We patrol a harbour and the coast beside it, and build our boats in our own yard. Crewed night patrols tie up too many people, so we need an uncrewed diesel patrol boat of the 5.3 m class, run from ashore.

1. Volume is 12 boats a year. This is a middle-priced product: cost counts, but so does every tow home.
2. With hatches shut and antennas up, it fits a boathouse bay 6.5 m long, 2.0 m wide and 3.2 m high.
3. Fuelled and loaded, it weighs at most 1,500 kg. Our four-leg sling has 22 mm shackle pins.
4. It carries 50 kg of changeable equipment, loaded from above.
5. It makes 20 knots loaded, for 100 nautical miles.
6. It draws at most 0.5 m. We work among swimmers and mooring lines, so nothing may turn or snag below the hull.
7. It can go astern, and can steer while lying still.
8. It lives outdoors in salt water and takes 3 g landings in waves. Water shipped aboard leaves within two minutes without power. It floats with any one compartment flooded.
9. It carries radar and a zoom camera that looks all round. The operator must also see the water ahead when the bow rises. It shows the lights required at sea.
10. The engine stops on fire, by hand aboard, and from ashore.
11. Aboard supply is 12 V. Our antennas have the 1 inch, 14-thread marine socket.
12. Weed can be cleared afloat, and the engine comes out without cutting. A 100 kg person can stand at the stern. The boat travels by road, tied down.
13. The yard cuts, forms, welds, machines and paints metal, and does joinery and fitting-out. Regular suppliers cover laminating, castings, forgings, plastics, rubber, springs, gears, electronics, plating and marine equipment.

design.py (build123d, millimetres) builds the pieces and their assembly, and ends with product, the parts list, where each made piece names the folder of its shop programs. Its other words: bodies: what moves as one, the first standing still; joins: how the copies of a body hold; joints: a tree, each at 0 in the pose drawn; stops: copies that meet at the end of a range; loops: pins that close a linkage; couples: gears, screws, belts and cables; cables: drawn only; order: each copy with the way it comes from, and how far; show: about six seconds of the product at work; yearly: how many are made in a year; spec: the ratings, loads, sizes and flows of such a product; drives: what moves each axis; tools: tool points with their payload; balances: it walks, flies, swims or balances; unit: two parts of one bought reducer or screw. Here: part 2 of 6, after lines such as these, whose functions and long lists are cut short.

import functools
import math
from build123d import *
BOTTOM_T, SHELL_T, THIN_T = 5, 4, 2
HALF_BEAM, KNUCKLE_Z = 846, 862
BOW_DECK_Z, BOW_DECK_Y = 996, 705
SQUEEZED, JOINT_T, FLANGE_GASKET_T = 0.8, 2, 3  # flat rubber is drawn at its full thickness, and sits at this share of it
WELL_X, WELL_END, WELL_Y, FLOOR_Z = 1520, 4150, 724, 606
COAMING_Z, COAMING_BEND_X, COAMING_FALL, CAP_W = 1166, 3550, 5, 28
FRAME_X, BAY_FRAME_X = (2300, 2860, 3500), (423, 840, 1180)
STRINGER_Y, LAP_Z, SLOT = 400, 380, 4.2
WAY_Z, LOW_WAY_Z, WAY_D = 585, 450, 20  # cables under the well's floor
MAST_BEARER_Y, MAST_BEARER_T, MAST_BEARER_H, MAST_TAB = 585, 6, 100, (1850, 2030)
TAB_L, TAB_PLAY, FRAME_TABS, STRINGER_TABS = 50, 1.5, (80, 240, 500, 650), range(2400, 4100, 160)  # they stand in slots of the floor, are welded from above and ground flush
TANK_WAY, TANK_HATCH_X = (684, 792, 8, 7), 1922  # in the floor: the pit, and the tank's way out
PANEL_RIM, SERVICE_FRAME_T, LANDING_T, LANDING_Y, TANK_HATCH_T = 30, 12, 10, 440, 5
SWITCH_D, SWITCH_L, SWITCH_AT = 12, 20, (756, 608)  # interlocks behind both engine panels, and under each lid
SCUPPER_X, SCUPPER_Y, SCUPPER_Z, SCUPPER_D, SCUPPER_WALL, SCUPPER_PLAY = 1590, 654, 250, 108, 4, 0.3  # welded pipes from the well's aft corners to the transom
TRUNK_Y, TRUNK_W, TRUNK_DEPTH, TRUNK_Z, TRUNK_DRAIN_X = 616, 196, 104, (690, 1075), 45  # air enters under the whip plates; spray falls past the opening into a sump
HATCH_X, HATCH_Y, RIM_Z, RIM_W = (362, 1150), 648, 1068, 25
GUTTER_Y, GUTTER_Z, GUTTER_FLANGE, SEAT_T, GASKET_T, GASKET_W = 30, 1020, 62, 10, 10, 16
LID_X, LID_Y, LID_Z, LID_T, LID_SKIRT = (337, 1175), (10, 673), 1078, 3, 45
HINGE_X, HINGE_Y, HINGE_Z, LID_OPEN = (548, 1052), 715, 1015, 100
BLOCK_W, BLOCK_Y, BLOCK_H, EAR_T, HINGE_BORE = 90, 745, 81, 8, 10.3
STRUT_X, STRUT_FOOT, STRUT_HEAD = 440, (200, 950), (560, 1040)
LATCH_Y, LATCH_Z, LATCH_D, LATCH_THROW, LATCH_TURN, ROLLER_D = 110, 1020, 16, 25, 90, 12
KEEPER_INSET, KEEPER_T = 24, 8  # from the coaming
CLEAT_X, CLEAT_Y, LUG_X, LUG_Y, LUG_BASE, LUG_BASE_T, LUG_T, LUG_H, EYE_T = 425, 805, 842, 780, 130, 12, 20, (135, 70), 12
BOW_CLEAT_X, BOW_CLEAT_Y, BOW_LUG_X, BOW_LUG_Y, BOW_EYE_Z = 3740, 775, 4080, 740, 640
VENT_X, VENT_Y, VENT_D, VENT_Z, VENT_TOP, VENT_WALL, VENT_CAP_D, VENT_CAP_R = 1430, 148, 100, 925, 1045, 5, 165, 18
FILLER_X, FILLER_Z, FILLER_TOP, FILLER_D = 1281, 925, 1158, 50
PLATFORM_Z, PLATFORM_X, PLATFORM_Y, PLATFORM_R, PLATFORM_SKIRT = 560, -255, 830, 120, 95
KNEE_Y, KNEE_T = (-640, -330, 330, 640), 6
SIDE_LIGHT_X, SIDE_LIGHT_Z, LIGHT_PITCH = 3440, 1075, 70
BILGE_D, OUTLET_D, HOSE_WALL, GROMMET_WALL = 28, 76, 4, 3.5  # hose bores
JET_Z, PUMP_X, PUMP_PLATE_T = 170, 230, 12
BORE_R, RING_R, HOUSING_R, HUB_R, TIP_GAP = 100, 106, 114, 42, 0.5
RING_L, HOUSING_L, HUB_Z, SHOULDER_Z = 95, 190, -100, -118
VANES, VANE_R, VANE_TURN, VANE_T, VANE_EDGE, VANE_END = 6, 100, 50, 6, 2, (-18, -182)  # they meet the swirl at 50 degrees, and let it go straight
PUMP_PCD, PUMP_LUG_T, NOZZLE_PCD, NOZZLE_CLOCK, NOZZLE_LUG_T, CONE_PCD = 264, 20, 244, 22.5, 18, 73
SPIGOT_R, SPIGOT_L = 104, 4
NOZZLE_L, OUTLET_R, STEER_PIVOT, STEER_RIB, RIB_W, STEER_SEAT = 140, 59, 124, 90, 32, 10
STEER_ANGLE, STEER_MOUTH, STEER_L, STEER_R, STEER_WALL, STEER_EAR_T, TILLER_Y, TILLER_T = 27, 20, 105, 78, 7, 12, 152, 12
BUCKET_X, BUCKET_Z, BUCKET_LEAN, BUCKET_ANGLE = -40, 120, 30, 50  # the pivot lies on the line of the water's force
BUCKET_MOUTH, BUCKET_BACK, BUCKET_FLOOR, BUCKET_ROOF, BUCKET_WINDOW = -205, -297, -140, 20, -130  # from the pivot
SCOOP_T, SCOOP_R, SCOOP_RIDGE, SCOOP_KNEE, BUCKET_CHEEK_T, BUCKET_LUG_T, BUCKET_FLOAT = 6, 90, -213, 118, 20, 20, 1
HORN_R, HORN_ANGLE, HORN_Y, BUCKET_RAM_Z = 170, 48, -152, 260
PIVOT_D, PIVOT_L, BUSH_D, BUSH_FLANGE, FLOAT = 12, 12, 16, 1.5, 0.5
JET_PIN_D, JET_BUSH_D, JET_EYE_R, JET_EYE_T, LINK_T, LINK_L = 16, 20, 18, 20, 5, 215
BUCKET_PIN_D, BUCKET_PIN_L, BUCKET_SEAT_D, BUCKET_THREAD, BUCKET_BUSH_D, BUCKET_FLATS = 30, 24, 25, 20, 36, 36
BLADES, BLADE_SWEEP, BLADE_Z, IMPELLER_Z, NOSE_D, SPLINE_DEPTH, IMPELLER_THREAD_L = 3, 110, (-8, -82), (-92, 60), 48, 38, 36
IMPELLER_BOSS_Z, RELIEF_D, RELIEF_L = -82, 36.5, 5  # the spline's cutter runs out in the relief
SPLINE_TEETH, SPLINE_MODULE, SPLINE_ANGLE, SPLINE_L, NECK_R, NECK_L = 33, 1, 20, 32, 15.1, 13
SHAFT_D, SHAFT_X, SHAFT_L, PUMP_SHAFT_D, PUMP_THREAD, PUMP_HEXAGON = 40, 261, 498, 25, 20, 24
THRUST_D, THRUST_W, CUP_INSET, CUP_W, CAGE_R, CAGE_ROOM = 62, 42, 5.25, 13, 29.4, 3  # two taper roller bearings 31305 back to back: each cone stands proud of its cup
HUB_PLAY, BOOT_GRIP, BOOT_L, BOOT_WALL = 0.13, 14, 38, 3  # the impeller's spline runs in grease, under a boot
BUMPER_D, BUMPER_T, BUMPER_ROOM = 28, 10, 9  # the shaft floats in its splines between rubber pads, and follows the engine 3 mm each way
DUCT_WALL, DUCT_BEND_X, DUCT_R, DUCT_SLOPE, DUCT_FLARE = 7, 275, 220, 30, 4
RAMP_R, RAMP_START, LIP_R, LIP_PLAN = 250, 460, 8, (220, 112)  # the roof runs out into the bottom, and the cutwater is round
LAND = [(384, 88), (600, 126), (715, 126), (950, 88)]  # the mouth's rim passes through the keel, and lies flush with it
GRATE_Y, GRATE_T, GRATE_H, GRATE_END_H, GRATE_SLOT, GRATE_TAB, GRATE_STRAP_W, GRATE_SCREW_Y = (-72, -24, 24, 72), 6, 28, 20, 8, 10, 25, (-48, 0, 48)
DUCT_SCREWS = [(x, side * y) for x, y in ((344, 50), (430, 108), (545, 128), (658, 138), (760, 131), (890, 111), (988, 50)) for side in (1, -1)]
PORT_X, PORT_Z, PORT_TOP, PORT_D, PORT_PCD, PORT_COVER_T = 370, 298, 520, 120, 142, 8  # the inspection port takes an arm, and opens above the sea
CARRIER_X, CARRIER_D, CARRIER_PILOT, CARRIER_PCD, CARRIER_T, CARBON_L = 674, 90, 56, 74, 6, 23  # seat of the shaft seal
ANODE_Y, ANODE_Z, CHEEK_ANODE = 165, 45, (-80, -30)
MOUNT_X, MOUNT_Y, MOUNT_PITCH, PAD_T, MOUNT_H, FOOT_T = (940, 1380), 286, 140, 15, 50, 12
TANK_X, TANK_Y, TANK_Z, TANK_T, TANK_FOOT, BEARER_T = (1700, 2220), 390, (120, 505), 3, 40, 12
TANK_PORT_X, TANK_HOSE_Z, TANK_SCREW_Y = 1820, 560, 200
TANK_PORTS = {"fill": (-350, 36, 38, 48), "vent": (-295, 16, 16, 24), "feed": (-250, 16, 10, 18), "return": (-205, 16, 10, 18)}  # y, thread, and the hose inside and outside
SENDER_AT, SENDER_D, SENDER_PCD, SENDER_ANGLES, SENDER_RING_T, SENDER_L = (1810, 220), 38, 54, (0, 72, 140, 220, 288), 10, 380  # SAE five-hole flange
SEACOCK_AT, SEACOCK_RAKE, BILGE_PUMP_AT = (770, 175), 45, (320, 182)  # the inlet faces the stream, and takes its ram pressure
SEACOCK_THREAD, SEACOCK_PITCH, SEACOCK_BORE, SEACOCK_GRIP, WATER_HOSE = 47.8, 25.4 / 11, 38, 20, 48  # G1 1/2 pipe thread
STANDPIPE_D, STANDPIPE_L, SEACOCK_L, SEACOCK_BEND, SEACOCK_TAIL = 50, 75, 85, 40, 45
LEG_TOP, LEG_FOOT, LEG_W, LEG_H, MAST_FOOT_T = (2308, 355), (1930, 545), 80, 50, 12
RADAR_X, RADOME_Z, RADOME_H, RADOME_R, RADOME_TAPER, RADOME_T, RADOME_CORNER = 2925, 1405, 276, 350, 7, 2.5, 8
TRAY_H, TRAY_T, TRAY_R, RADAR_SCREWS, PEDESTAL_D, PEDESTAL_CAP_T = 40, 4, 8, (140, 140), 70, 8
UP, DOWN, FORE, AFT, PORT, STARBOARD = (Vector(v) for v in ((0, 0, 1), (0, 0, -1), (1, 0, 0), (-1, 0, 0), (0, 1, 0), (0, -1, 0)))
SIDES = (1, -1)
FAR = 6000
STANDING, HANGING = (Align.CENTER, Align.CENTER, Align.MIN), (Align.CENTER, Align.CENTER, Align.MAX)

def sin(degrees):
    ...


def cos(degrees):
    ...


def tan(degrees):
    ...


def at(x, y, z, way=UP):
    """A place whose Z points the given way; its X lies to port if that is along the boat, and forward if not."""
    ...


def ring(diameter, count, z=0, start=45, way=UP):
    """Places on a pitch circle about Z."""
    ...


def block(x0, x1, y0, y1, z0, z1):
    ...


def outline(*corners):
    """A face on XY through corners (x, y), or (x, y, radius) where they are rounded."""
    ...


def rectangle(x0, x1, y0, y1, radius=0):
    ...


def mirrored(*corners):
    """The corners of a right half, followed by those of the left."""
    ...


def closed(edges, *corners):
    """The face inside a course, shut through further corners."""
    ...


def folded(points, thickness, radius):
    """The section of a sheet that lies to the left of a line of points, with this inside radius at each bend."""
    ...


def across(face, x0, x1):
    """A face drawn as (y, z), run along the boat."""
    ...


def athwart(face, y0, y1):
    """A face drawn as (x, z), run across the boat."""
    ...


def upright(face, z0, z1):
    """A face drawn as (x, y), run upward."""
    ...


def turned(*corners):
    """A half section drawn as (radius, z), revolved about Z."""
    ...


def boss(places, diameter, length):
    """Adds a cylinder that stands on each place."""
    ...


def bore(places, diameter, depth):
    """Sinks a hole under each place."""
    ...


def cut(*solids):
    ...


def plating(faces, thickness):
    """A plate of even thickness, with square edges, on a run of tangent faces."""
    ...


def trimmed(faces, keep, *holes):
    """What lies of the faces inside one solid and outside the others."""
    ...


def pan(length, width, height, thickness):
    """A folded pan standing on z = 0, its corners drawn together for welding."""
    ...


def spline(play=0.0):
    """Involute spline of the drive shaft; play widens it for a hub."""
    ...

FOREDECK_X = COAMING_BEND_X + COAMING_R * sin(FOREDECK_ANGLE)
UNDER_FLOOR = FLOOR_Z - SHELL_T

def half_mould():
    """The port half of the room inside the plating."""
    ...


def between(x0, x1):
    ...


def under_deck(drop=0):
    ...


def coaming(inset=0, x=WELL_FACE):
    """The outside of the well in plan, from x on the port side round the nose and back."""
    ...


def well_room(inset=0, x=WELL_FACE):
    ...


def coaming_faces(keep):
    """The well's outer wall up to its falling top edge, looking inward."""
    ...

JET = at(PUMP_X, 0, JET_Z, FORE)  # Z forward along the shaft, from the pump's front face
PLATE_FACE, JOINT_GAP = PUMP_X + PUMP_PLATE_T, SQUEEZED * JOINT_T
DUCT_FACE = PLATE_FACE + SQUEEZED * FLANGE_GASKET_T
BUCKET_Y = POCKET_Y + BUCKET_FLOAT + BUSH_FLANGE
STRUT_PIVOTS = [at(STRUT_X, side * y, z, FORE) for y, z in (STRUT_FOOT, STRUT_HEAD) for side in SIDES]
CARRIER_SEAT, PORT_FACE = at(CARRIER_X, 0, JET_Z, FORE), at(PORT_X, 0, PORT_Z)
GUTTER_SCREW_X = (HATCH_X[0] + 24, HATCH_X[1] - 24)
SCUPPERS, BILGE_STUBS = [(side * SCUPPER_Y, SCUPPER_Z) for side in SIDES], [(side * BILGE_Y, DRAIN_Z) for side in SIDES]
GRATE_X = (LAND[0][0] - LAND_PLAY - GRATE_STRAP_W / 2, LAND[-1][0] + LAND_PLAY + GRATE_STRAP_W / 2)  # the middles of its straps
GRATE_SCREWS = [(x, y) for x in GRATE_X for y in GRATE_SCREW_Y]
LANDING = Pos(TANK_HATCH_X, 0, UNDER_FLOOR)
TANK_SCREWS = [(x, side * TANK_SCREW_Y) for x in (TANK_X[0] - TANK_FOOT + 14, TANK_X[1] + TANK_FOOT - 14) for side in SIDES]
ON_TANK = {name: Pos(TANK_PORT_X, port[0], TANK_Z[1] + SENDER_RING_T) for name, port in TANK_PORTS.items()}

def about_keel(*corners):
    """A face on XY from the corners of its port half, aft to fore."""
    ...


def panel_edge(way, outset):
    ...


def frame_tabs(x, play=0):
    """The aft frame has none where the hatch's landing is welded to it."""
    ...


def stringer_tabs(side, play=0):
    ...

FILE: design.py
def make_scupper_tube(length):
    """Z along the tube, from the middle of its mitre; the short side lies toward X."""
    with BuildPart() as part:
        add(Pos(0, 0, -SCUPPER_D) * make_sleeve(SCUPPER_D - 2 * SCUPPER_WALL, SCUPPER_D, length + SCUPPER_D))
        split(bisect_by=Plane((0, 0, 0), z_dir=(-1, 0, 1)))
    return part.part


def make_air_trunk():
    """Open at the top and toward the bulkhead; its corners are drawn together for welding."""
    half, (low, top), bend = TRUNK_W / 2, TRUNK_Z, 2 * SHELL_T
    with BuildPart() as part:
        add(upright(folded([(0, -half), (TRUNK_DEPTH, -half), (TRUNK_DEPTH, half), (0, half)], SHELL_T, SHELL_T), low + bend, top))
        add(athwart(folded([(0, low), (TRUNK_DEPTH, low), (TRUNK_DEPTH, top)], SHELL_T, SHELL_T), bend - half, half - bend))
        add(block(0, TRUNK_DEPTH - bend - SHELL_T, SHELL_T + 0.2 - half, half - SHELL_T - 0.2, low, low + SHELL_T))
        for side in SIDES:
            add(block(0, TRUNK_DEPTH - bend - SHELL_T, side * half, side * (half - SHELL_T), low, low + bend))
        bore([at(TRUNK_DRAIN_X, 0, low + SHELL_T)], WAY_D, SHELL_T)
    return part.part


def make_well_floor():
    slot = MAST_BEARER_T / 2 + 0.3
    with BuildPart() as part:
        add(upright(closed(coaming()), UNDER_FLOOR, FLOOR_Z))
        add(between(0, WELL_END), mode=Mode.INTERSECT)
        bore([at(RADAR_X, 0, FLOOR_Z)], PEDESTAL_D + 0.4, SHELL_T)
        bore([at(SCUPPER_X, y, FLOOR_Z) for y, _ in SCUPPERS], SCUPPER_D + SCUPPER_PLAY, SHELL_T)
        cut(LANDING * upright(panel_edge(TANK_WAY, PANEL_RIM + TAB_PLAY), 0, SHELL_T))
        cut(*(tab for x in FRAME_X for tab in frame_tabs(x, TAB_PLAY)), *(tab for side in SIDES for tab in stringer_tabs(side, TAB_PLAY)))
        cut(*(block(MAST_TAB[0] - 0.3, MAST_TAB[1] + 0.3, side * MAST_BEARER_Y - slot, side * MAST_BEARER_Y + slot, 0, FAR) for side in SIDES))
        bore([at(LEG_FOOT[0], side * LEG_FOOT[1], FLOOR_Z) for side in SIDES], 56, SHELL_T)
    return part.part


@functools.cache
def make_port_well_side():
    keep = athwart(outline((0, FLOOR_Z), (WELL_END, FLOOR_Z), (WELL_END, BOW_DECK_Z), (FOREDECK_X, BOW_DECK_Z), (FOREDECK_X, FAR), (0, FAR)), 0, FAR)
    with BuildPart() as part:
        add(plating(coaming_faces(keep), SHELL_T))
        bore([at(SIDE_LIGHT_X + end * LIGHT_PITCH / 2, WELL_Y, SIDE_LIGHT_Z, PORT) for end in SIDES], 4, SHELL_T)
        bore([at(SIDE_LIGHT_X, WELL_Y, SIDE_LIGHT_Z, PORT)], 9, SHELL_T)
    return part.part


def make_starboard_well_side():
    return mirror(make_port_well_side(), Plane.XZ)


def make_bow_coaming():
    with BuildPart() as part:
        add(plating(coaming_faces(block(FOREDECK_X, FAR, -FAR, FAR, BOW_DECK_Z + SHELL_T, FAR)), SHELL_T))
    return part.part


def make_lashing_eye():
    """Stands on the floor along a stringer, over one of its tabs."""
    with BuildPart() as part:
        add(athwart(outline(*mirrored((60, 0), (60, 6), (17, 34, 12))), -EYE_T / 2, EYE_T / 2))
        bore([at(0, EYE_T / 2, 16, PORT)], 16, EYE_T)
    return part.part


def make_side_cap():
    with BuildPart() as part:
        add(block(WELL_X + CAP_W, COAMING_BEND_X, WELL_Y - CAP_W, WELL_Y, COAMING_Z, COAMING_Z + SHELL_T))
    return part.part


def make_aft_cap():
    with BuildPart() as part:
        add(block(WELL_X, WELL_X + CAP_W, -WELL_Y, WELL_Y, COAMING_Z, COAMING_Z + SHELL_T))
    return part.part


def make_bow_cap():
    slope = at(COAMING_BEND_X, 0, COAMING_Z) * Rot(0, COAMING_FALL, 0) * rectangle(0.5, FAR, 0, FAR)
    with BuildPart() as part:
        add(plating(trimmed([slope], well_room(), well_room(CAP_W)), SHELL_T))
    return part.part


# ---------------------------------------------------------------- hatch and lids
def make_hatch_end():
    top, notch = RIM_Z - SHELL_T, GUTTER_Y + SHELL_T + 0.8
    with BuildPart() as part:
        add(across(outline(*mirrored((notch, GUTTER_Z - SHELL_T - 0.8, 7), (notch, top, 6), (HATCH_Y, top), (HATCH_Y, 0))[::-1]), 0, SHELL_T))
        cut(across(under_deck(40), 0, SHELL_T))
        bore([at(SHELL_T, side * LATCH_Y, LATCH_Z, FORE) for side in SIDES], LATCH_D + 0.3, SHELL_T)
    return part.part


def make_hatch_side():
    with BuildPart() as part:
        add(block(HATCH_X[0] + SHELL_T, HATCH_X[1] - SHELL_T, HATCH_Y - SHELL_T, HATCH_Y, KNUCKLE_Z - 10, RIM_Z - SHELL_T))
    return part.part


def make_hatch_rim():
    with BuildPart() as part:
        add(upright(rectangle(*HATCH_X, GUTTER_FLANGE + 0.5, HATCH_Y), RIM_Z - SHELL_T, RIM_Z))
        cut(upright(rectangle(HATCH_X[0] + RIM_W, HATCH_X[1] - RIM_W, 0, HATCH_Y - RIM_W, 10), 0, FAR))
    return part.part


def make_gutter():
    with BuildPart() as part:
        section = [(GUTTER_FLANGE, RIM_Z), (GUTTER_Y, RIM_Z), (GUTTER_Y, GUTTER_Z)]
        add(across(folded(mirrored(*section), SHELL_T, SHELL_T), *HATCH_X))
        bore([at(x, 0, GUTTER_Z) for x in GUTTER_SCREW_X], 6.6, SHELL_T)
    return part.part


def make_switch_seat():
    """Welded to the side coaming; origin on the switch's axis, Y outboard."""
    with BuildPart() as part:
        add(upright(rectangle(-20, 20, -16, HATCH_Y - SHELL_T - SWITCH_AT[1]), -SEAT_T, 0))
        bore([at(0, 0, 0)], SWITCH_D, SEAT_T)
    return part.part


def make_gutter_seat():
    with BuildPart() as part:
        add(upright(outline((-20, -25), (15, -25, 8), (15, 25, 8), (-20, 25)), -SEAT_T, 0))
        bore([at(0, 0, 0)], 6, SEAT_T)
    return part.part


@functools.cache
def make_port_lid():
    with BuildPart() as part:
        add(at(sum(LID_X) / 2, sum(LID_Y) / 2, LID_Z, DOWN) * pan(LID_X[1] - LID_X[0], LID_Y[1] - LID_Y[0], LID_SKIRT, LID_T))
    return part.part


def make_starboard_lid():
    return mirror(make_port_lid(), Plane.XZ)


def make_lid_stiffener():
    """Angle under the lid."""
    with BuildPart() as part:
        add(athwart(folded([(30, 0), (0, 0), (0, -30)], LID_T, LID_T), -230, 230))
    return part.part


def make_latch_keeper():
    """Drawn as (outboard, up) from the latch's axis. The roller runs on to its toe, and draws the lid down by 4."""
    top, toe = LID_Z - LID_T - LATCH_Z, -LATCH_THROW - ROLLER_D / 2
    with BuildPart() as part:
        add(upright(outline((-40, top), (-40, top - 10), (16, 20, 10), (16, toe, 5), (-14, toe), (-17, toe - 3), (-17, toe - 12), (36, toe - 22, 14), (36, 15, 20), (70, top - 10), (70, top)), -KEEPER_T / 2, KEEPER_T / 2))
    return part.part


def make_lid_gasket():
    """Squeezed from 10 to 7 on the middle of the rim."""
    def edge(inset, radius):
        return rectangle(HATCH_X[0] + inset, HATCH_X[1] - inset, GUTTER_FLANGE - RIM_W + inset, HATCH_Y - inset, radius)

    with BuildPart() as part:
        add(upright(edge((RIM_W - GASKET_W) / 2, GASKET_W + 5), LID_Z - LID_T - GASKET_T, LID_Z - LID_T))
        cut(upright(edge((RIM_W + GASKET_W) / 2, 5), 0, FAR))
    return part.part


def make_hinge_block():
    """Origin on the hinge line, Y outboard."""
    inner, outer, top, bend = LID_Y[1] - HINGE_Y, BLOCK_Y - HINGE_Y, LID_Z - HINGE_Z, 2 * SHELL_T
    low, half = top - BLOCK_H, BLOCK_W / 2
    with BuildPart() as part:
        add(athwart(folded([(half, low), (half, top), (-half, top), (-half, low)], SHELL_T, SHELL_T), inner, outer - bend))
        add(across(folded([(outer, low), (outer, top), (inner, top)], SHELL_T, SHELL_T), bend - half, half - bend))
        add(block(SHELL_T + 0.2 - half, half - SHELL_T - 0.2, outer - SHELL_T, outer, low, top - bend - SHELL_T))
        for side in SIDES:
            add(block(side * half, side * (half - SHELL_T), 0, outer - SHELL_T - 0.2, low, top - bend - SHELL_T))
        bore([at(half, 0, 0, FORE)], HINGE_BORE, BLOCK_W)
    return part.part


def make_hinge_ear():
    """Drawn as (outboard, up) from the hinge line; the hinge block's wall comes to rest on its lower edge."""
    root, wall = HATCH_Y - HINGE_Y, BLOCK_Y - HINGE_Y - SHELL_T
    stop = [(y, (-wall - y * sin(LID_OPEN - 90)) / cos(LID_OPEN - 90)) for y in (root, -5)]
    with BuildPart() as part:
        add(across(outline(*stop, (15, -17, 10), (15, 14, 12), (root, 14)), -EAR_T / 2, EAR_T / 2))
        bore([at(EAR_T / 2, 0, 0, FORE)], HINGE_BORE, EAR_T)
    return part.part


HINGE_PIN = [(0, 3), (7.5, 3), (8, 2.5), (8, 0), (5, 0), (5, -BLOCK_W - 0.4), (4, -BLOCK_W - 0.4), (4, -BLOCK_W - 1.5), (5, -BLOCK_W - 1.5), (5, -BLOCK_W - 4.5), (4.5, -BLOCK_W - 5), (0, -BLOCK_W - 5)]


def make_pin(section):
    with BuildPart() as part:
        add(turned(*section))
    return part.part


def make_strut_bar():
    """Hangs under the gutter and takes the feet of both gas struts."""
    y, z = STRUT_FOOT
    with BuildPart() as part:
        add(across(outline(*mirrored((y + 18, z - 18, 16), (y + 18, z + 16, 16), (GUTTER_Y - 6, GUTTER_Z - SHELL_T))), STRUT_X - PAD_T, STRUT_X))
        bore(STRUT_PIVOTS[:2], 10, PAD_T)
    return part.part


def make_strut_lug():
    top = LID_Z - LID_T - STRUT_HEAD[1]
    with BuildPart() as part:
        add(across(outline(*mirrored((25, top), (14, -17, 10))), -PAD_T, 0))
        bore([at(0, 0, 0, FORE)], 10, PAD_T)
    return part.part


# ---------------------------------------------------------------- deck fittings
def make_cleat():
    with BuildPart() as part:
        add(athwart(outline(*mirrored((70, 0), (58, 32, 10), (100, 40, 5), (100, 58, 8))), -LUG_T / 2, LUG_T / 2))
    return part.part


def make_base_plate(length, width, thickness):
    with BuildPart() as part:
        add(upright(rectangle(-length / 2, length / 2, -width / 2, width / 2, 6), 0, thickness))
    return part.part


def make_lifting_lug(height):
    with BuildPart() as part:
        add(across(outline(*mirrored((30, 0), (35, height, 12))), -LUG_T / 2, LUG_T / 2))
        bore([at(LUG_T / 2, 0, height - 33, FORE)], 25, LUG_T)
    return part.part


def stem():
    """A place on the stem at the bow eye: X up along it, Z outward."""
    cheek = max((f for f in half_mould().faces() if f.geom_type == GeomType.PLANE and -0.6 < f.normal_at().Z < 0), key=lambda f: f.normal_at().X)
    normal, tip = cheek.normal_at(), cheek.vertices().sort_by(Axis.X)[-1]
    out = Vector(normal.X, 0, normal.Z)
    along = PORT.cross(-out).normalized()
    return Plane(Vector(tip) + along * (BOW_EYE_Z - tip.Z) / along.Z + out * SHELL_T, x_dir=along, z_dir=out).location


def make_bow_eye():
    with BuildPart() as part:
        add(athwart(outline(*mirrored((80, 0), (80, 8), (25, 62, 22))), -EYE_T / 2, EYE_T / 2))
        bore([at(0, EYE_T / 2, 30, PORT)], 28, EYE_T)
    return part.part


def blower_screws():
    return ring(VENT_D + 10, 2, 9, 90, FORE)


def make_vent_neck():
    with BuildPart() as part:
        boss([at(0, 0, 0)], VENT_D, VENT_TOP - VENT_Z)
        bore([at(0, 0, VENT_TOP - VENT_Z)], VENT_D - 2 * VENT_WALL, VENT_TOP - VENT_Z)
        bore(blower_screws(), 4, 12)
    return part.part


VENT_RISE = 42


def make_vent_bridge():
    """Stands across the neck and carries the cap."""
    with BuildPart() as part:
        add(athwart(outline(*mirrored((VENT_D / 2, 0), (VENT_D / 2, 10), (15, VENT_RISE))), -EYE_T / 2, EYE_T / 2))
        bore([at(0, 0, VENT_RISE)], 6, 16)
    return part.part


def shell_of(points, thickness, radius):
    """A spun or formed shell: its outside drawn as (radius, z) from the axis outward and upward."""
    return Solid.revolve(Plane.XZ * folded(points, thickness, radius), 360, Axis.Z)


VENT_CAP = [(0, -2), (VENT_CAP_D / 2 - 45, -2), (VENT_CAP_D / 2, 14), (VENT_CAP_D / 2, 58)]


def make_vent_cap():
    """Mushroom cap, drawn upside down."""
    with BuildPart() as part:
        add(shell_of(VENT_CAP, THIN_T, VENT_CAP_R))
        bore([at(0, 0, 0)], 6.6, THIN_T)
    return part.part


FILLER_H = FILLER_TOP - FILLER_Z
FILLER_NECK = [(16, 0), (18, 0), (19, 1), (19, 30), (FILLER_D / 2, 34), (FILLER_D / 2, FILLER_H - 12), (32, FILLER_H - 8), (32, FILLER_H - 1), (31, FILLER_H), (16, FILLER_H)]
FILLER_THREAD, FILLER_DEPTH = 36, 20


def make_filler_neck():
    with BuildPart() as part:
        add(turned(*FILLER_NECK))
        bore([at(0, 0, FILLER_H)], FILLER_THREAD, FILLER_DEPTH)
    return part.part


def hose_tail(diameter, length, wall):
    """Half section of a welded-in hose spigot, with a groove under each clamp."""
    r = diameter / 2
    grooves = [corner for z in (length - 28, length - 13) for corner in ((r, z), (r - 0.8, z), (r - 0.8, z + 4), (r, z + 4))]
    return [(r - wall, 0), (r, 0), *grooves, (r, length - 3), (r - 1, length), (r - wall, length)]


BILGE_STUB, EXHAUST_OUTLET = hose_tail(BILGE_D, 50, 3), hose_tail(OUTLET_D, 90, 3)
STANDPIPE_NECK = (STANDPIPE_L - SEACOCK_GRIP - 8, STANDPIPE_L - SEACOCK_GRIP - 3)  # the thread runs out here
STANDPIPE = [(SEACOCK_BORE / 2, -STANDPIPE_D), (STANDPIPE_D / 2, -STANDPIPE_D), (STANDPIPE_D / 2, STANDPIPE_NECK[0]), (22.2, STANDPIPE_NECK[0]), (22.2, STANDPIPE_NECK[1]),
             (SEACOCK_THREAD / 2, STANDPIPE_NECK[1]), (SEACOCK_THREAD / 2, STANDPIPE_L - 1.7), (22.2, STANDPIPE_L), (SEACOCK_BORE / 2, STANDPIPE_L)]


def make_spigot(section):
    with BuildPart() as part:
        add(turned(*section))
    return part.part


def make_standpipe():
    """Leans aft on the keel and carries the seacock; origin in the middle of its mitre."""
    with BuildPart() as part:
        add(turned(*STANDPIPE))
        split(bisect_by=Plane((0, 0, 0), z_dir=(sin(SEACOCK_RAKE), 0, cos(SEACOCK_RAKE))))
    return part.part


def make_platform():
    with BuildPart() as part:
        add(upright(outline((-BOTTOM_T, PLATFORM_Y), (PLATFORM_X, PLATFORM_Y, PLATFORM_R), (PLATFORM_X, -PLATFORM_Y, PLATFORM_R), (-BOTTOM_T, -PLATFORM_Y)), PLATFORM_Z - BOTTOM_T, PLATFORM_Z))
    return part.part


def make_platform_skirt():
    line = [(-BOTTOM_T, PLATFORM_Y), (PLATFORM_X, PLATFORM_Y), (PLATFORM_X, -PLATFORM_Y), (-BOTTOM_T, -PLATFORM_Y)]
    with BuildPart() as part:
        add(upright(folded(line, SHELL_T, PLATFORM_R - SHELL_T), PLATFORM_Z - BOTTOM_T - PLATFORM_SKIRT, PLATFORM_Z - BOTTOM_T))
    return part.part


def make_platform_knee():
    """Its hole is a tie-down eye."""
    top, tip = PLATFORM_Z - BOTTOM_T, PLATFORM_X + SHELL_T
    with BuildPart() as part:
        add(athwart(outline((-BOTTOM_T, top), (tip, top), (tip, top - 60), (-30, top - 210, 15), (-BOTTOM_T, top - 210)), -KNEE_T / 2, KNEE_T / 2))
        bore([at(-55, KNEE_T / 2, top - 140, PORT)], 32, KNEE_T)
    return part.part


# ---------------------------------------------------------------- fuel tank
def tank_section():
    return [(-TANK_Y, TANK_Z[1] - TANK_T), (-TANK_Y, TANK_Z[0]), (TANK_Y, TANK_Z[0]), (TANK_Y, TANK_Z[1] - TANK_T)]


def make_tank_shell():
    with BuildPart() as part:
        add(across(folded(tank_section(), TANK_T, TANK_T), TANK_X[0] + TANK_T, TANK_X[1] - TANK_T))
    return part.part


def sender_screws(z):
    return [Rot(0, 0, angle) * Pos(SENDER_PCD / 2, 0, z) for angle in SENDER_ANGLES]


def make_sender_ring():
    with BuildPart() as part:
        add(turned((SENDER_D / 2, 0), (37, 0), (37, SENDER_RING_T), (SENDER_D / 2, SENDER_RING_T)))
        bore(sender_screws(SENDER_RING_T), 5, SENDER_RING_T)
    return part.part


def make_tank_flange():
    """The four hose fittings screw into it, above the fuel."""
    ends = [port[0] for port in TANK_PORTS.values()]
    with BuildPart() as part:
        add(upright(rectangle(TANK_PORT_X - 32, TANK_PORT_X + 32, min(ends) - 32, max(ends) + 22, 15), TANK_Z[1], TANK_Z[1] + SENDER_RING_T))
        for name, (_, size, _, _) in TANK_PORTS.items():
            bore([ON_TANK[name]], size, SENDER_RING_T)
    return part.part


def make_tank_top():
    with BuildPart() as part:
        add(upright(rectangle(*TANK_X, -TANK_Y, TANK_Y), TANK_Z[1] - TANK_T, TANK_Z[1]))
        bore([at(*SENDER_AT, TANK_Z[1])], SENDER_D, TANK_T)
        for y, size, _, _ in TANK_PORTS.values():
            bore([at(TANK_PORT_X, y, TANK_Z[1])], size + 2, TANK_T)
    return part.part


def make_tank_end():
    """Origin on the outer face, the foot pointing aft."""
    with BuildPart() as part:
        add(athwart(folded([(-TANK_FOOT, TANK_Z[0] - 6), (TANK_T, TANK_Z[0] - 6), (TANK_T, TANK_Z[1] - TANK_T)], TANK_T, TANK_T), -TANK_Y, TANK_Y))
        bore([at(TANK_SCREWS[0][0] - TANK_X[0], side * TANK_SCREW_Y, TANK_Z[0] - 6 + TANK_T) for side in SIDES], 9, TANK_T)
    return part.part


def make_tank_baffle():
    side, low, high = TANK_Y - TANK_T, TANK_Z[0] + TANK_T, TANK_Z[1] - TANK_T
    with BuildPart() as part:
        add(across(outline(*mirrored((side - 50, low), (side, low + 50), (side, high - 50), (side - 50, high))), 0, TANK_T))
    return part.part


def make_tank_bearer():
    with BuildPart() as part:
        add(block(-22, 22, -STRINGER_Y, STRINGER_Y, -BEARER_T, 0))
        bore([at(0, side * TANK_SCREW_Y, 0) for side in SIDES], 8, BEARER_T)
    return part.part


# ---------------------------------------------------------------- waterjet
DUCT_KNEE = at(DUCT_BEND_X + DUCT_R * sin(DUCT_SLOPE), 0, JET_Z - DUCT_R * (1 - cos(DUCT_SLOPE)), (cos(DUCT_SLOPE), 0, -sin(DUCT_SLOPE)))
ROOF_SLOPE, FLOOR_SLOPE, RAMP_BORE = DUCT_SLOPE - DUCT_FLARE, DUCT_SLOPE + DUCT_FLARE, BORE_R + RAMP_START * tan(DUCT_FLARE)
DUCT_LEG = DUCT_KNEE * Rot(0, 0, 90)  # Z down the cone, X toward its roof
RAMP_CENTRE = (DUCT_LEG * Pos(RAMP_BORE, 0, RAMP_START)).position + Vector(sin(ROOF_SLOPE), 0, cos(ROOF_SLOPE)) * RAMP_R
DUCT_HEEL = (DUCT_LEG * Pos(-BORE_R, 0, 0)).position
LIP_X = DUCT_HEEL.X + DUCT_HEEL.Z / tan(FLOOR_SLOPE)  # where the duct's floor would meet the bottom
DUCT_FOOT = [(328, 0), (332, 102, 20), (600, 149, 40), (715, 149, 40), (996, 106, 20), (1000, 0)]
FOOT_H, FOOT_END_H, FOOT_WAIST = 17.5, 28, (450, 490, 775, 810)  # the foot is thicker at its ends, over the grate's slots
DUCT_FLANGE, PORT_BOSS_D, SHAFT_WAY, BOSS_L, PILOT_DEPTH = 116, PORT_PCD + 20, 50, 210, 9
SHAFT_BOSS = [(CARRIER_D / 2, -18), (33, -26), (33, -60), (35, -68), (35, -BOSS_L), (0, -BOSS_L)]


def duct_tube(wall, start=PUMP_X):
    """The water way from the pump down to the keel, grown by a wall."""
    radius, seam = BORE_R + wall, Rot(0, 0, 90)
    mouth = at(DUCT_BEND_X, 0, JET_Z, FORE) * seam * Face(Wire.make_circle(radius))
    ramp = DUCT_LEG * Pos(0, 0, RAMP_START) * Wire.make_circle(RAMP_BORE + wall)
    with BuildPart() as part:
        boss([at(start, 0, JET_Z, FORE) * seam], 2 * radius, DUCT_BEND_X - start)
        add(Solid.revolve(mouth, DUCT_SLOPE, Axis((DUCT_BEND_X, 0, JET_Z - DUCT_R), PORT)))
        add(Solid.make_cone(radius, RAMP_BORE + wall, RAMP_START, Plane(DUCT_LEG)))
        add(Solid.make_loft([ramp.rotate(Axis(RAMP_CENTRE, STARBOARD), ROOF_SLOPE * step / 4) for step in range(5)]))
    return part.part


def lip_room():
    """The water round the cutwater's nose, which fades out along the sides of the mouth."""
    height = LIP_R - 0.3
    centre = LIP_X - height / tan(FLOOR_SLOPE / 2) + LIP_PLAN[0]
    return Solid.make_loft([Pos(centre + LIP_R * cos(angle), 0, height + LIP_R * sin(angle)) * Wire([Edge.make_ellipse(*LIP_PLAN)]) for angle in range(-90, 61, 30)])


def duct_pad(place, depth, width, stock):
    """The room behind a face that is milled, with its stock and the pattern's draft."""
    draft = width * tan(1.2) if stock else 0
    edge = [(-width, stock), *([(0, stock + draft)] if stock else []), (width, stock)]
    face = Plane(place.position, x_dir=PORT, z_dir=PORT.cross(Plane(place).z_dir))
    return Solid.extrude(face.offset(-1000) * outline(*edge, (width, -depth), (-width, -depth)), face.z_dir * 2000)


def duct_blank(stock=0):
    """The outside of the casting, which parts on the centre plane; the faces to be milled stand out by stock."""
    foot, (a, b, c, d) = upright(about_keel(*DUCT_FOOT), -20, 40), FOOT_WAIST
    waist = athwart(outline((a, FOOT_END_H + 1), (b, FOOT_H - 4), (c, FOOT_H - 4), (d, FOOT_END_H + 1)), -FAR, FAR)
    thin, thick = (foot & across(outline(*mirrored((160, -20), (160, top - 3.5), (0, top))), 0, FAR) for top in (FOOT_H, FOOT_END_H))
    rim = [(LAND[0][0] - 2 * stock, 0), *((x + stock * end, y + stock) for (x, y), end in zip(LAND, (-1, 0, 0, 1))), (LAND[-1][0] + 2 * stock, 0)] if stock else LAND
    flange = outline(*mirrored((0, JET_Z - DUCT_FLANGE - 4), (DUCT_FLANGE, JET_Z - DUCT_FLANGE, 20), (DUCT_FLANGE, JET_Z + DUCT_FLANGE, 20), (0, JET_Z + DUCT_FLANGE + 4)))
    roof = outline((0, -120), (DUCT_FACE + PUMP_LUG_T, -120), (DUCT_FACE + PUMP_LUG_T + 4, 0), (DUCT_FACE + PUMP_LUG_T, 120), (0, 120))
    with BuildPart() as part:
        add(duct_tube(DUCT_WALL))
        add(thin)
        add(thick - waist)
        add(across(flange, PUMP_X, DUCT_BEND_X) & upright(roof, 0, FAR))
        for face, diameter, stalk in ((CARRIER_SEAT, CARRIER_D, SHAFT_BOSS), (PORT_FACE, PORT_BOSS_D, [(PORT_BOSS_D / 2, -100), (0, -100)])):
            add(face * turned((0, 10), (diameter / 2, 10), *stalk) & duct_pad(face, FAR, diameter / 2 + 1, stock))
        for face, width in ((at(DUCT_FACE, 0, JET_Z, AFT), 160), (at(CARRIER_X, 0, BOTTOM_T, DOWN), 160)):
            add(duct_pad(face, FAR, width, stock), mode=Mode.INTERSECT)
        add(upright(about_keel(*rim), -20, 10) & duct_pad(at(CARRIER_X, 0, 0, DOWN), FAR, 160, stock))
    return part.part


def duct_ways(beyond=0):
    """The inspection port and the shaft's way, which are cored with the water way."""
    pocket = BOSS_L - 70
    return [PORT_FACE * turned((0, -90), (PORT_D / 2, -90), (PORT_D / 2, beyond), (0, 1.1 * beyond)),
            CARRIER_SEAT * turned((0, -BOSS_L), (28, -BOSS_L), (28, pocket - BOSS_L), (SHAFT_WAY / 2, pocket + 2 - BOSS_L), (SHAFT_WAY / 2, beyond), (0, 1.1 * beyond))]


GRATE_SLOT_L, GRATE_SLOT_H = GRATE_X[1] - GRATE_X[0] + 19, GRATE_END_H + 0.3


@functools.cache
def make_intake_duct():
    with BuildPart() as part:
        add(duct_blank())
        cut(duct_tube(0), *duct_ways())
        cut(lip_room())
        with BuildSketch():
            with Locations(*[(sum(GRATE_X) / 2, y) for y in GRATE_Y]):
                SlotCenterToCenter(GRATE_SLOT_L, GRATE_SLOT)
        extrude(amount=GRATE_SLOT_H, mode=Mode.SUBTRACT)
        bore([PORT_FACE * place for place in ring(PORT_PCD, 4)], 6, 14)
        bore([CARRIER_SEAT], CARRIER_PILOT, PILOT_DEPTH)
        bore([CARRIER_SEAT * place for place in ring(CARRIER_PCD, 4)], 6, 14)
        bore([JET * place for place in ring(PUMP_PCD, 4, DUCT_FACE - PUMP_X, way=DOWN)], 10, PUMP_LUG_T + 4)
        bore([at(x, y, BOTTOM_T, DOWN) for x, y in DUCT_SCREWS + GRATE_SCREWS], 5, 16)
    return part.part


def make_port_cover(thickness, opening=0):
    with BuildPart() as part:
        boss([at(0, 0, 0)], PORT_BOSS_D, thickness)
        bore(ring(PORT_PCD, 4, thickness), 6.6, thickness)
        if opening:
            bore([at(0, 0, thickness)], opening, thickness)
    return part.part


def make_port_flange():
    """One at each end of the inspection tube; a key reaches the lower screws through the upper flange."""
    with BuildPart() as part:
        add(make_port_cover(PORT_COVER_T, PORT_D))
        bore(ring(PORT_PCD, 4, PORT_COVER_T, 0), 6, PORT_COVER_T)
    return part.part


PORT_TUBE_L, PORT_WALL = PORT_TOP - PORT_Z - JOINT_GAP - 2 * PORT_COVER_T, 3

def make_port_tube():
    return make_sleeve(PORT_D, PORT_D + 2 * PORT_WALL, PORT_TUBE_L)


def make_flange_gasket():
    """Seals the duct to the pump plate, and holds the wear ring in."""
    with BuildPart() as part:
        add(upright(rectangle(-DUCT_FLANGE, DUCT_FLANGE, -DUCT_FLANGE, DUCT_FLANGE, 20), 0, FLANGE_GASKET_T))
        bore([at(0, 0, FLANGE_GASKET_T)], 2 * BORE_R, FLANGE_GASKET_T)
        bore(ring(PUMP_PCD, 4, FLANGE_GASKET_T), 11, FLANGE_GASKET_T)
    return part.part


def make_round_gasket(outside, inside, circle):
    with BuildPart() as part:
        add(turned((inside / 2, 0), (outside / 2, 0), (outside / 2, JOINT_T), (inside / 2, JOINT_T)))
        bore(ring(circle, 4, JOINT_T), 6.6, JOINT_T)
    return part.part


SPLINE_R = SPLINE_MODULE * (SPLINE_TEETH / 2 + 1)
NECKS = [(SPLINE_L, SPLINE_L + NECK_L), (SHAFT_L - SPLINE_L - NECK_L, SHAFT_L - SPLINE_L)]  # the hob runs out here
# The seal's O-rings pass clear over the teeth, and ride up a cone
SHAFT_END = [(SPLINE_R - 1, 0), (SPLINE_R, 1), (SPLINE_R, NECKS[0][1]), (SHAFT_D / 2 - 1.2, NECKS[0][1]), (SHAFT_D / 2, NECKS[0][1] + 4)]


def make_drive_shaft():
    gaps = rectangle(-SHAFT_D, SHAFT_D, -SHAFT_D, SHAFT_D) - outline(*spline())
    with BuildPart() as part:
        add(turned((0, 0), *SHAFT_END, *((r, SHAFT_L - z) for r, z in SHAFT_END[::-1]), (0, SHAFT_L)))
        cut(*(turned((NECK_R, a), (SHAFT_D, a), (SHAFT_D, b), (NECK_R, b)) for a, b in NECKS))
        cut(*(upright(gaps.face(), z, z + SPLINE_L) for z in (0, SHAFT_L - SPLINE_L)))
    return part.part


def make_shaft_bumper():
    with BuildPart() as part:
        Cylinder(BUMPER_D / 2, BUMPER_T, align=STANDING)
    return part.part


WEAR_RING = [(BORE_R, -RING_L), (RING_R - 1, -RING_L), (RING_R, 1 - RING_L), (RING_R, PUMP_PLATE_T - 1), (RING_R - 1, PUMP_PLATE_T), (BORE_R, PUMP_PLATE_T)]


def make_wear_ring():
    with BuildPart() as part:
        add(turned(*WEAR_RING))
    return part.part


def blade(depth=0):
    """One blade of rising pitch; with a depth, the room from its middle so far aft."""
    sections = []
    for step, fullness in enumerate((0.45, 0.8, 1, 1, 0.95, 0.8, 0.5)):
        share = step / 6
        z = BLADE_Z[0] + (BLADE_Z[1] - BLADE_Z[0]) * (0.8 * share + 0.2 * share**2)
        root, tip = 8 * fullness, 2.6 * max(fullness, 0.6)
        corners = [(15, z), (15, -depth), (112, -depth), (112, z)] if depth else [(15, z + root), (15, z - root), (112, z - tip), (112, z + tip)]
        sections.append(Rot(0, 0, BLADE_SWEEP * share) * Wire.make_polygon([(r, 0, h) for r, h in corners]))
    return Solid.make_loft(sections)


def impeller_blank(stock=0):
    rear, nose = IMPELLER_Z[0] - stock, IMPELLER_Z[1] + stock
    with BuildPart() as part:
        add([blade().rotate(Axis.Z, k * 360 / BLADES) for k in range(BLADES)])
        add(Solid.make_cylinder(BORE_R - TIP_GAP + stock, 200, Plane.XY.offset(-100)), mode=Mode.INTERSECT)
        add(turned((0, rear), (HUB_R, rear), (HUB_R, BLADE_Z[0] + 6, 20), (NOSE_D / 2, 28, 20), (NOSE_D / 2, nose), (0, nose)))
        cut(turned((0, rear), (35, rear), (33, -25, 5), (22, -25, 5), (20, IMPELLER_BOSS_Z - stock), (0, IMPELLER_BOSS_Z - stock)))
    return part.part


@functools.cache
def make_impeller():
    rear, nose = IMPELLER_Z
    with BuildPart() as part:
        add(impeller_blank())
        bore([at(0, 0, nose)], 17.5, nose - rear)
        bore([at(0, 0, IMPELLER_BOSS_Z, DOWN)], PUMP_THREAD, IMPELLER_THREAD_L)
        bore([at(0, 0, nose - SPLINE_DEPTH + RELIEF_L)], RELIEF_D, RELIEF_L)
        cut(upright(outline(*spline(HUB_PLAY)), nose - SPLINE_DEPTH, nose))
    return part.part


HUB_SEAL_D, HUB_SEAL_L = (32, 48), 8  # the face seal's seat is pressed into the hub
THRUST_END, SEAT_R = SHOULDER_Z - THRUST_W, THRUST_D / 2
CUP_Z, CAGE_Z = ((SHOULDER_Z - inset, THRUST_END + inset) for inset in (CUP_INSET, -CAGE_ROOM))  # housing and tail cone bear on the cups, and are relieved round cones and cages
HEXAGON_Z = (THRUST_END - 18, THRUST_END - 6)  # a socket holds the shaft while the impeller is screwed on or off
PUMP_SHAFT = [(0, HEXAGON_Z[0]), (16, HEXAGON_Z[0]), (16, THRUST_END), (12.5, THRUST_END), (12.5, IMPELLER_BOSS_Z - 2), (11.5, IMPELLER_BOSS_Z - 1),
              (8.2, IMPELLER_BOSS_Z - 1), (8.2, IMPELLER_BOSS_Z + 5), (10, IMPELLER_BOSS_Z + 5), (10, IMPELLER_BOSS_Z + 28), (8, IMPELLER_BOSS_Z + 30), (0, IMPELLER_BOSS_Z + 30)]
SEAL_SLEEVE = [(12.52, SHOULDER_Z), (15.4, SHOULDER_Z), (16, SHOULDER_Z + 1.5), (16, IMPELLER_BOSS_Z), (12.52, IMPELLER_BOSS_Z)]
CONE_GROOVE = (SEAT_R - 1.9, -182, -178.5)  # root radius, and ends, for an O-ring 58 x 2.5
CONE_TIP, OIL_WAY_D, OIL_PLUG_D, OIL_PLUG_L, OIL_PLUG_DEPTH = -HOUSING_L - 70, 12, 8, 10, 16  # the hub runs in gear oil
TAIL_CONE = [(0, HEXAGON_Z[0] - 4), (25, HEXAGON_Z[0] - 4), (25, CAGE_Z[1]), (CAGE_R, CAGE_Z[1]), (CAGE_R, CUP_Z[1]), (SEAT_R - 0.33, CUP_Z[1]), (SEAT_R - 0.03, CUP_Z[1] - 1),
             (SEAT_R - 0.03, CONE_GROOVE[2]), CONE_GROOVE[::2], CONE_GROOVE[:2], (SEAT_R - 0.03, CONE_GROOVE[1]), (SEAT_R - 0.03, -HOUSING_L - 0.3), (HUB_R, -HOUSING_L - 0.3), (HUB_R, -HOUSING_L - 8), (30, -HOUSING_L - 8), (8, CONE_TIP), (0, CONE_TIP)]


def make_pump_shaft():
    with BuildPart() as part:
        add(turned(*PUMP_SHAFT))
        cut(upright((rectangle(-20, 20, -20, 20) - hexagon(PUMP_HEXAGON)).face(), *HEXAGON_Z))
    return part.part


def make_seal_sleeve():
    with BuildPart() as part:
        add(turned(*SEAL_SLEEVE))
    return part.part


def make_tail_cone():
    with BuildPart() as part:
        add(turned(*TAIL_CONE))
        bore([at(0, 0, THRUST_END)], OIL_WAY_D, THRUST_END - CONE_TIP - OIL_PLUG_DEPTH)
        bore([at(0, 0, CONE_TIP, DOWN)], OIL_PLUG_D, OIL_PLUG_DEPTH)
        bore(ring(CONE_PCD, 3, -HOUSING_L, 0), 5.5, 8)
    return part.part


def lugs(diameter, radius, start, z0, z1, root=HOUSING_R - 6):
    """Four round-ended ears that reach from the pump's skin to a pitch circle."""
    ear = outline((root, -radius), (diameter / 2 + radius, -radius, radius - 0.5), (diameter / 2 + radius, radius, radius - 0.5), (root, radius))
    return [upright(ear, z0, z1).rotate(Axis.Z, start + 90 * k) for k in range(4)]


def vane(depth=0):
    """The six curved vanes of the stator; with a depth, the room from the middle of each so far aft."""
    def camber_line(edge, middle):
        return [(VANE_END[0] + VANE_R - (VANE_R - inset) * cos(angle), VANE_END[1] + (VANE_R - inset) * sin(angle)) for angle, inset in ((0, edge), (VANE_TURN / 2, middle), (VANE_TURN, edge))]

    back, middle, belly = (camber_line(share * VANE_EDGE, share * VANE_T) for share in (0, 0.5, 1))
    if depth:
        section = closed([Edge.make_three_point_arc(*middle)], belly[2], (belly[2][0], -depth), (middle[0][0], -depth))
    else:
        section = closed([Edge.make_three_point_arc(*back), Edge.make_line(back[2], belly[2]), Edge.make_three_point_arc(*belly[::-1])])
    return [across(section, SEAT_R + 4, BORE_R + 2).rotate(Axis.Z, 30 + k * 360 / VANES) for k in range(VANES)]


def housing_blank(stock=0):
    """The casting: barrel, hub and vanes."""
    front, rear = stock, -HOUSING_L - stock
    with BuildPart() as part:
        add(turned((RING_R - stock, front), (HOUSING_R, front), (HOUSING_R, rear), (BORE_R, rear), (BORE_R, stock - RING_L), (RING_R - stock, stock - RING_L)))
        add(turned((20, HUB_Z + stock), (HUB_R, HUB_Z + stock), (HUB_R, rear), (CAGE_R - stock, rear), (CAGE_R - stock, CAGE_Z[0] - 2), (20, CAGE_Z[0] - 2)))
        add(vane())
        add(lugs(PUMP_PCD, 14, 45, -PUMP_LUG_T, front) + lugs(NOZZLE_PCD, 10, NOZZLE_CLOCK, rear, front))
    return part.part


HOUSING_FRONT = [(RING_R + 0.8, 0), (RING_R + 0.03, -0.8), (RING_R + 0.03, -RING_L), (BORE_R - 1, -RING_L)]
HUB_FRONT = [(24.6, HUB_Z), (24, HUB_Z - 1), (24, HUB_Z - HUB_SEAL_L), (22, HUB_Z - HUB_SEAL_L), (22, SHOULDER_Z - 1)]
HOUSING_REAR = [(SPIGOT_R + 0.6, -HOUSING_L), (SPIGOT_R + 0.03, 0.6 - HOUSING_L), (SPIGOT_R + 0.03, SPIGOT_L + 0.5 - HOUSING_L), (BORE_R - 1, SPIGOT_L + 0.5 - HOUSING_L)]
HUB_REAR = [(SEAT_R + 0.8, -HOUSING_L), (SEAT_R, 1.5 - HOUSING_L), (SEAT_R, CUP_Z[0]), (CAGE_R, CUP_Z[0]), (CAGE_R, CAGE_Z[0]), (21, CAGE_Z[0])]


@functools.cache
def make_pump_housing():
    with BuildPart() as part:
        add(housing_blank())
        cut(*(turned(*seat, (0, seat[-1][1]), (0, seat[0][1])) for seat in (HOUSING_FRONT, HUB_FRONT, HUB_REAR)))
        cut(turned(*HOUSING_REAR, (BORE_R - 1, -HOUSING_L)))
        bore(ring(PUMP_PCD, 4), 11, PUMP_LUG_T)
        bore(ring(NOZZLE_PCD, 4, -HOUSING_L, NOZZLE_CLOCK, DOWN), 8, 20)
        bore(ring(CONE_PCD, 3, -HOUSING_L, 0, DOWN), 5, 12)
    return part.part


NOZZLE_PIVOTS = [at(0, side * STEER_RIB, -STEER_PIVOT, PORT * side) for side in SIDES]
RIB_STOCK, RIB_PAD = 1.5, 40  # each rib is milled down under its pivot
STEER_THREAD, STEER_THREAD_L, STEER_PIN_L = 12, 18, 25  # ISO 7379; its shoulder is sunk into the rib, so that the thread isn't bent


def nozzle_blank(stock=0):
    way = [(OUTLET_R, -NOZZLE_L), (OUTLET_R, -95), (BORE_R, 0), (BORE_R, SPIGOT_L + stock)]
    spigot, half = SPIGOT_R - 0.03 + stock, RIB_W / 2
    with BuildPart() as part:
        add(turned((0, stock), (HOUSING_R, stock), (HOUSING_R, -10), (BORE_R + 3, -10, 3), (OUTLET_R + 7, -95, 30), (OUTLET_R + 7, -NOZZLE_L), (0, -NOZZLE_L)))
        boss([at(0, 0, 0)], 2 * spigot, SPIGOT_L + stock)
        add(lugs(NOZZLE_PCD, 10, NOZZLE_CLOCK, -NOZZLE_LUG_T, stock, BORE_R - 10))
        add(athwart(outline(*mirrored((half, -20), (half, -NOZZLE_L, half - 1))), -STEER_RIB - RIB_STOCK, STEER_RIB + RIB_STOCK))
        cut(turned((0, -NOZZLE_L), *way, (0, SPIGOT_L + stock)))
    return part.part


@functools.cache
def make_nozzle():
    with BuildPart() as part:
        add(nozzle_blank())
        cut(*(block(-RIB_W, RIB_W, side * STEER_RIB, side * BORE_R, -NOZZLE_L, RIB_PAD - NOZZLE_L) for side in SIDES))
        bore(ring(NOZZLE_PCD, 4, 0, NOZZLE_CLOCK), 9, NOZZLE_LUG_T)
        bore(NOZZLE_PIVOTS, JET_PIN_D, STEER_SEAT)
        bore(NOZZLE_PIVOTS, STEER_THREAD, STEER_RIB - OUTLET_R + 2)
    return part.part


STEER_EAR = STEER_RIB + FLOAT + BUSH_FLANGE
STEER_RING, STEER_RING_T, STEER_EAR_W = STEER_EAR + STEER_EAR_T, 14, 40  # the ring round the mouth takes the tiller's pull to both ears


def steering_blank(stock=0):
    """Origin on the pivot, Z forward; the tiller is a web along the whole port side."""
    mouth, outlet, eye, reach = -STEER_MOUTH, OUTLET_R + 3, JET_EYE_R, TILLER_Y + JET_EYE_R
    with BuildPart() as part:
        add(turned((0, mouth), (STEER_RING, mouth), (STEER_RING, mouth - STEER_RING_T, 3), (STEER_R + STEER_WALL - 3, mouth - STEER_RING_T - 4, 8), (outlet + STEER_WALL, -STEER_L), (0, -STEER_L)))
        for side in SIDES:
            add(athwart(outline(*mirrored((STEER_EAR_W, mouth), (eye, eye, eye - 1))), side * (STEER_EAR - stock), side * STEER_RING))
            add(across(outline((0, mouth), (side * STEER_RING, mouth), (side * STEER_RING, mouth - STEER_RING_T), (side * outlet, -STEER_L), (0, -STEER_L)), -TILLER_T / 2, TILLER_T / 2))
        add(athwart(outline((0, mouth), (STEER_RING - 8, mouth), (TILLER_Y, eye), (reach, 0), (reach, mouth), (outlet + STEER_WALL + 12, -STEER_L), (0, -STEER_L)), -TILLER_T / 2, TILLER_T / 2))
        add(athwart(outline((TILLER_Y - eye, eye, 10), (reach, eye, 10), (reach, mouth), (TILLER_Y - eye, mouth)), -JET_EYE_T / 2 - stock, JET_EYE_T / 2 + stock))
        cut(turned((0, mouth), (STEER_R, mouth), (outlet, -STEER_L), (0, -STEER_L)))
    return part.part


@functools.cache
def make_steering_nozzle():
    with BuildPart() as part:
        add(steering_blank())
        bore([at(0, side * STEER_RING, 0, PORT * side) for side in SIDES], JET_BUSH_D, STEER_EAR_T)
        bore([at(TILLER_Y, JET_EYE_T / 2, 0, PORT)], JET_BUSH_D, JET_EYE_T)
    return part.part


# The bucket is drawn about its pivot, with X along its floor. Two scoops split the jet, and throw it forward, outward and down under the hull;
# the steering nozzle gives one more than the other, and so steers astern and at rest
SCOOP_LIP = SCOOP_RIDGE - 2 * SCOOP_KNEE + BUCKET_Y
HORN_EYE = (-HORN_R * cos(HORN_ANGLE - BUCKET_LEAN), HORN_R * sin(HORN_ANGLE - BUCKET_LEAN))


def make_bucket_scoop():
    height = BUCKET_ROOF - BUCKET_FLOOR
    with BuildPart() as part:
        add(upright(folded([(SCOOP_LIP, BUCKET_Y), (SCOOP_RIDGE - SCOOP_KNEE, SCOOP_KNEE), (SCOOP_RIDGE, 0)], SCOOP_T, SCOOP_R), -height / 2, height / 2))
    return part.part


def make_bucket_plate():
    """Floor and roof."""
    with BuildPart() as part:
        add(upright(rectangle(BUCKET_BACK, BUCKET_MOUTH, -BUCKET_Y, BUCKET_Y), 0, SCOOP_T))
    return part.part


def make_bucket_cheek():
    """The water leaves by its window."""
    top, bottom, half = BUCKET_ROOF + 35, BUCKET_FLOOR - 35, BUCKET_CHEEK_T / 2
    with BuildPart() as part:
        add(athwart(outline((32, -20, 30), (32, 28, 30), (BUCKET_WINDOW, top, 30), (SCOOP_LIP, top, 30), (BUCKET_BACK, BUCKET_ROOF + 14, 8),
                            (BUCKET_BACK, BUCKET_FLOOR - 14, 8), (SCOOP_LIP, bottom, 30), (BUCKET_WINDOW + 15, bottom, 40)), -half, half))
        cut(athwart(rectangle(SCOOP_LIP, BUCKET_WINDOW, BUCKET_FLOOR, BUCKET_ROOF, 10), -half, half))
        bore([at(0, half, 0, PORT)], BUCKET_BUSH_D, BUCKET_CHEEK_T)
        bore([at(CHEEK_ANODE[0], half, CHEEK_ANODE[1], PORT)], 6, BUCKET_CHEEK_T)
    return part.part


def make_bucket_horn():
    (x, z), foot, eye = HORN_EYE, BUCKET_ROOF + SCOOP_T, JET_EYE_R + 2
    with BuildPart() as part:
        add(athwart(outline((BUCKET_BACK + 6, foot), (BUCKET_MOUTH, foot), (x + eye, z - eye, eye - 2), (x + eye, z + eye, eye - 2), (BUCKET_MOUTH, z + eye, 30), (BUCKET_BACK + 6, foot + 12)), -JET_EYE_T / 2, JET_EYE_T / 2))
        bore([at(x, JET_EYE_T / 2, z, PORT)], JET_BUSH_D, JET_EYE_T)
    return part.part
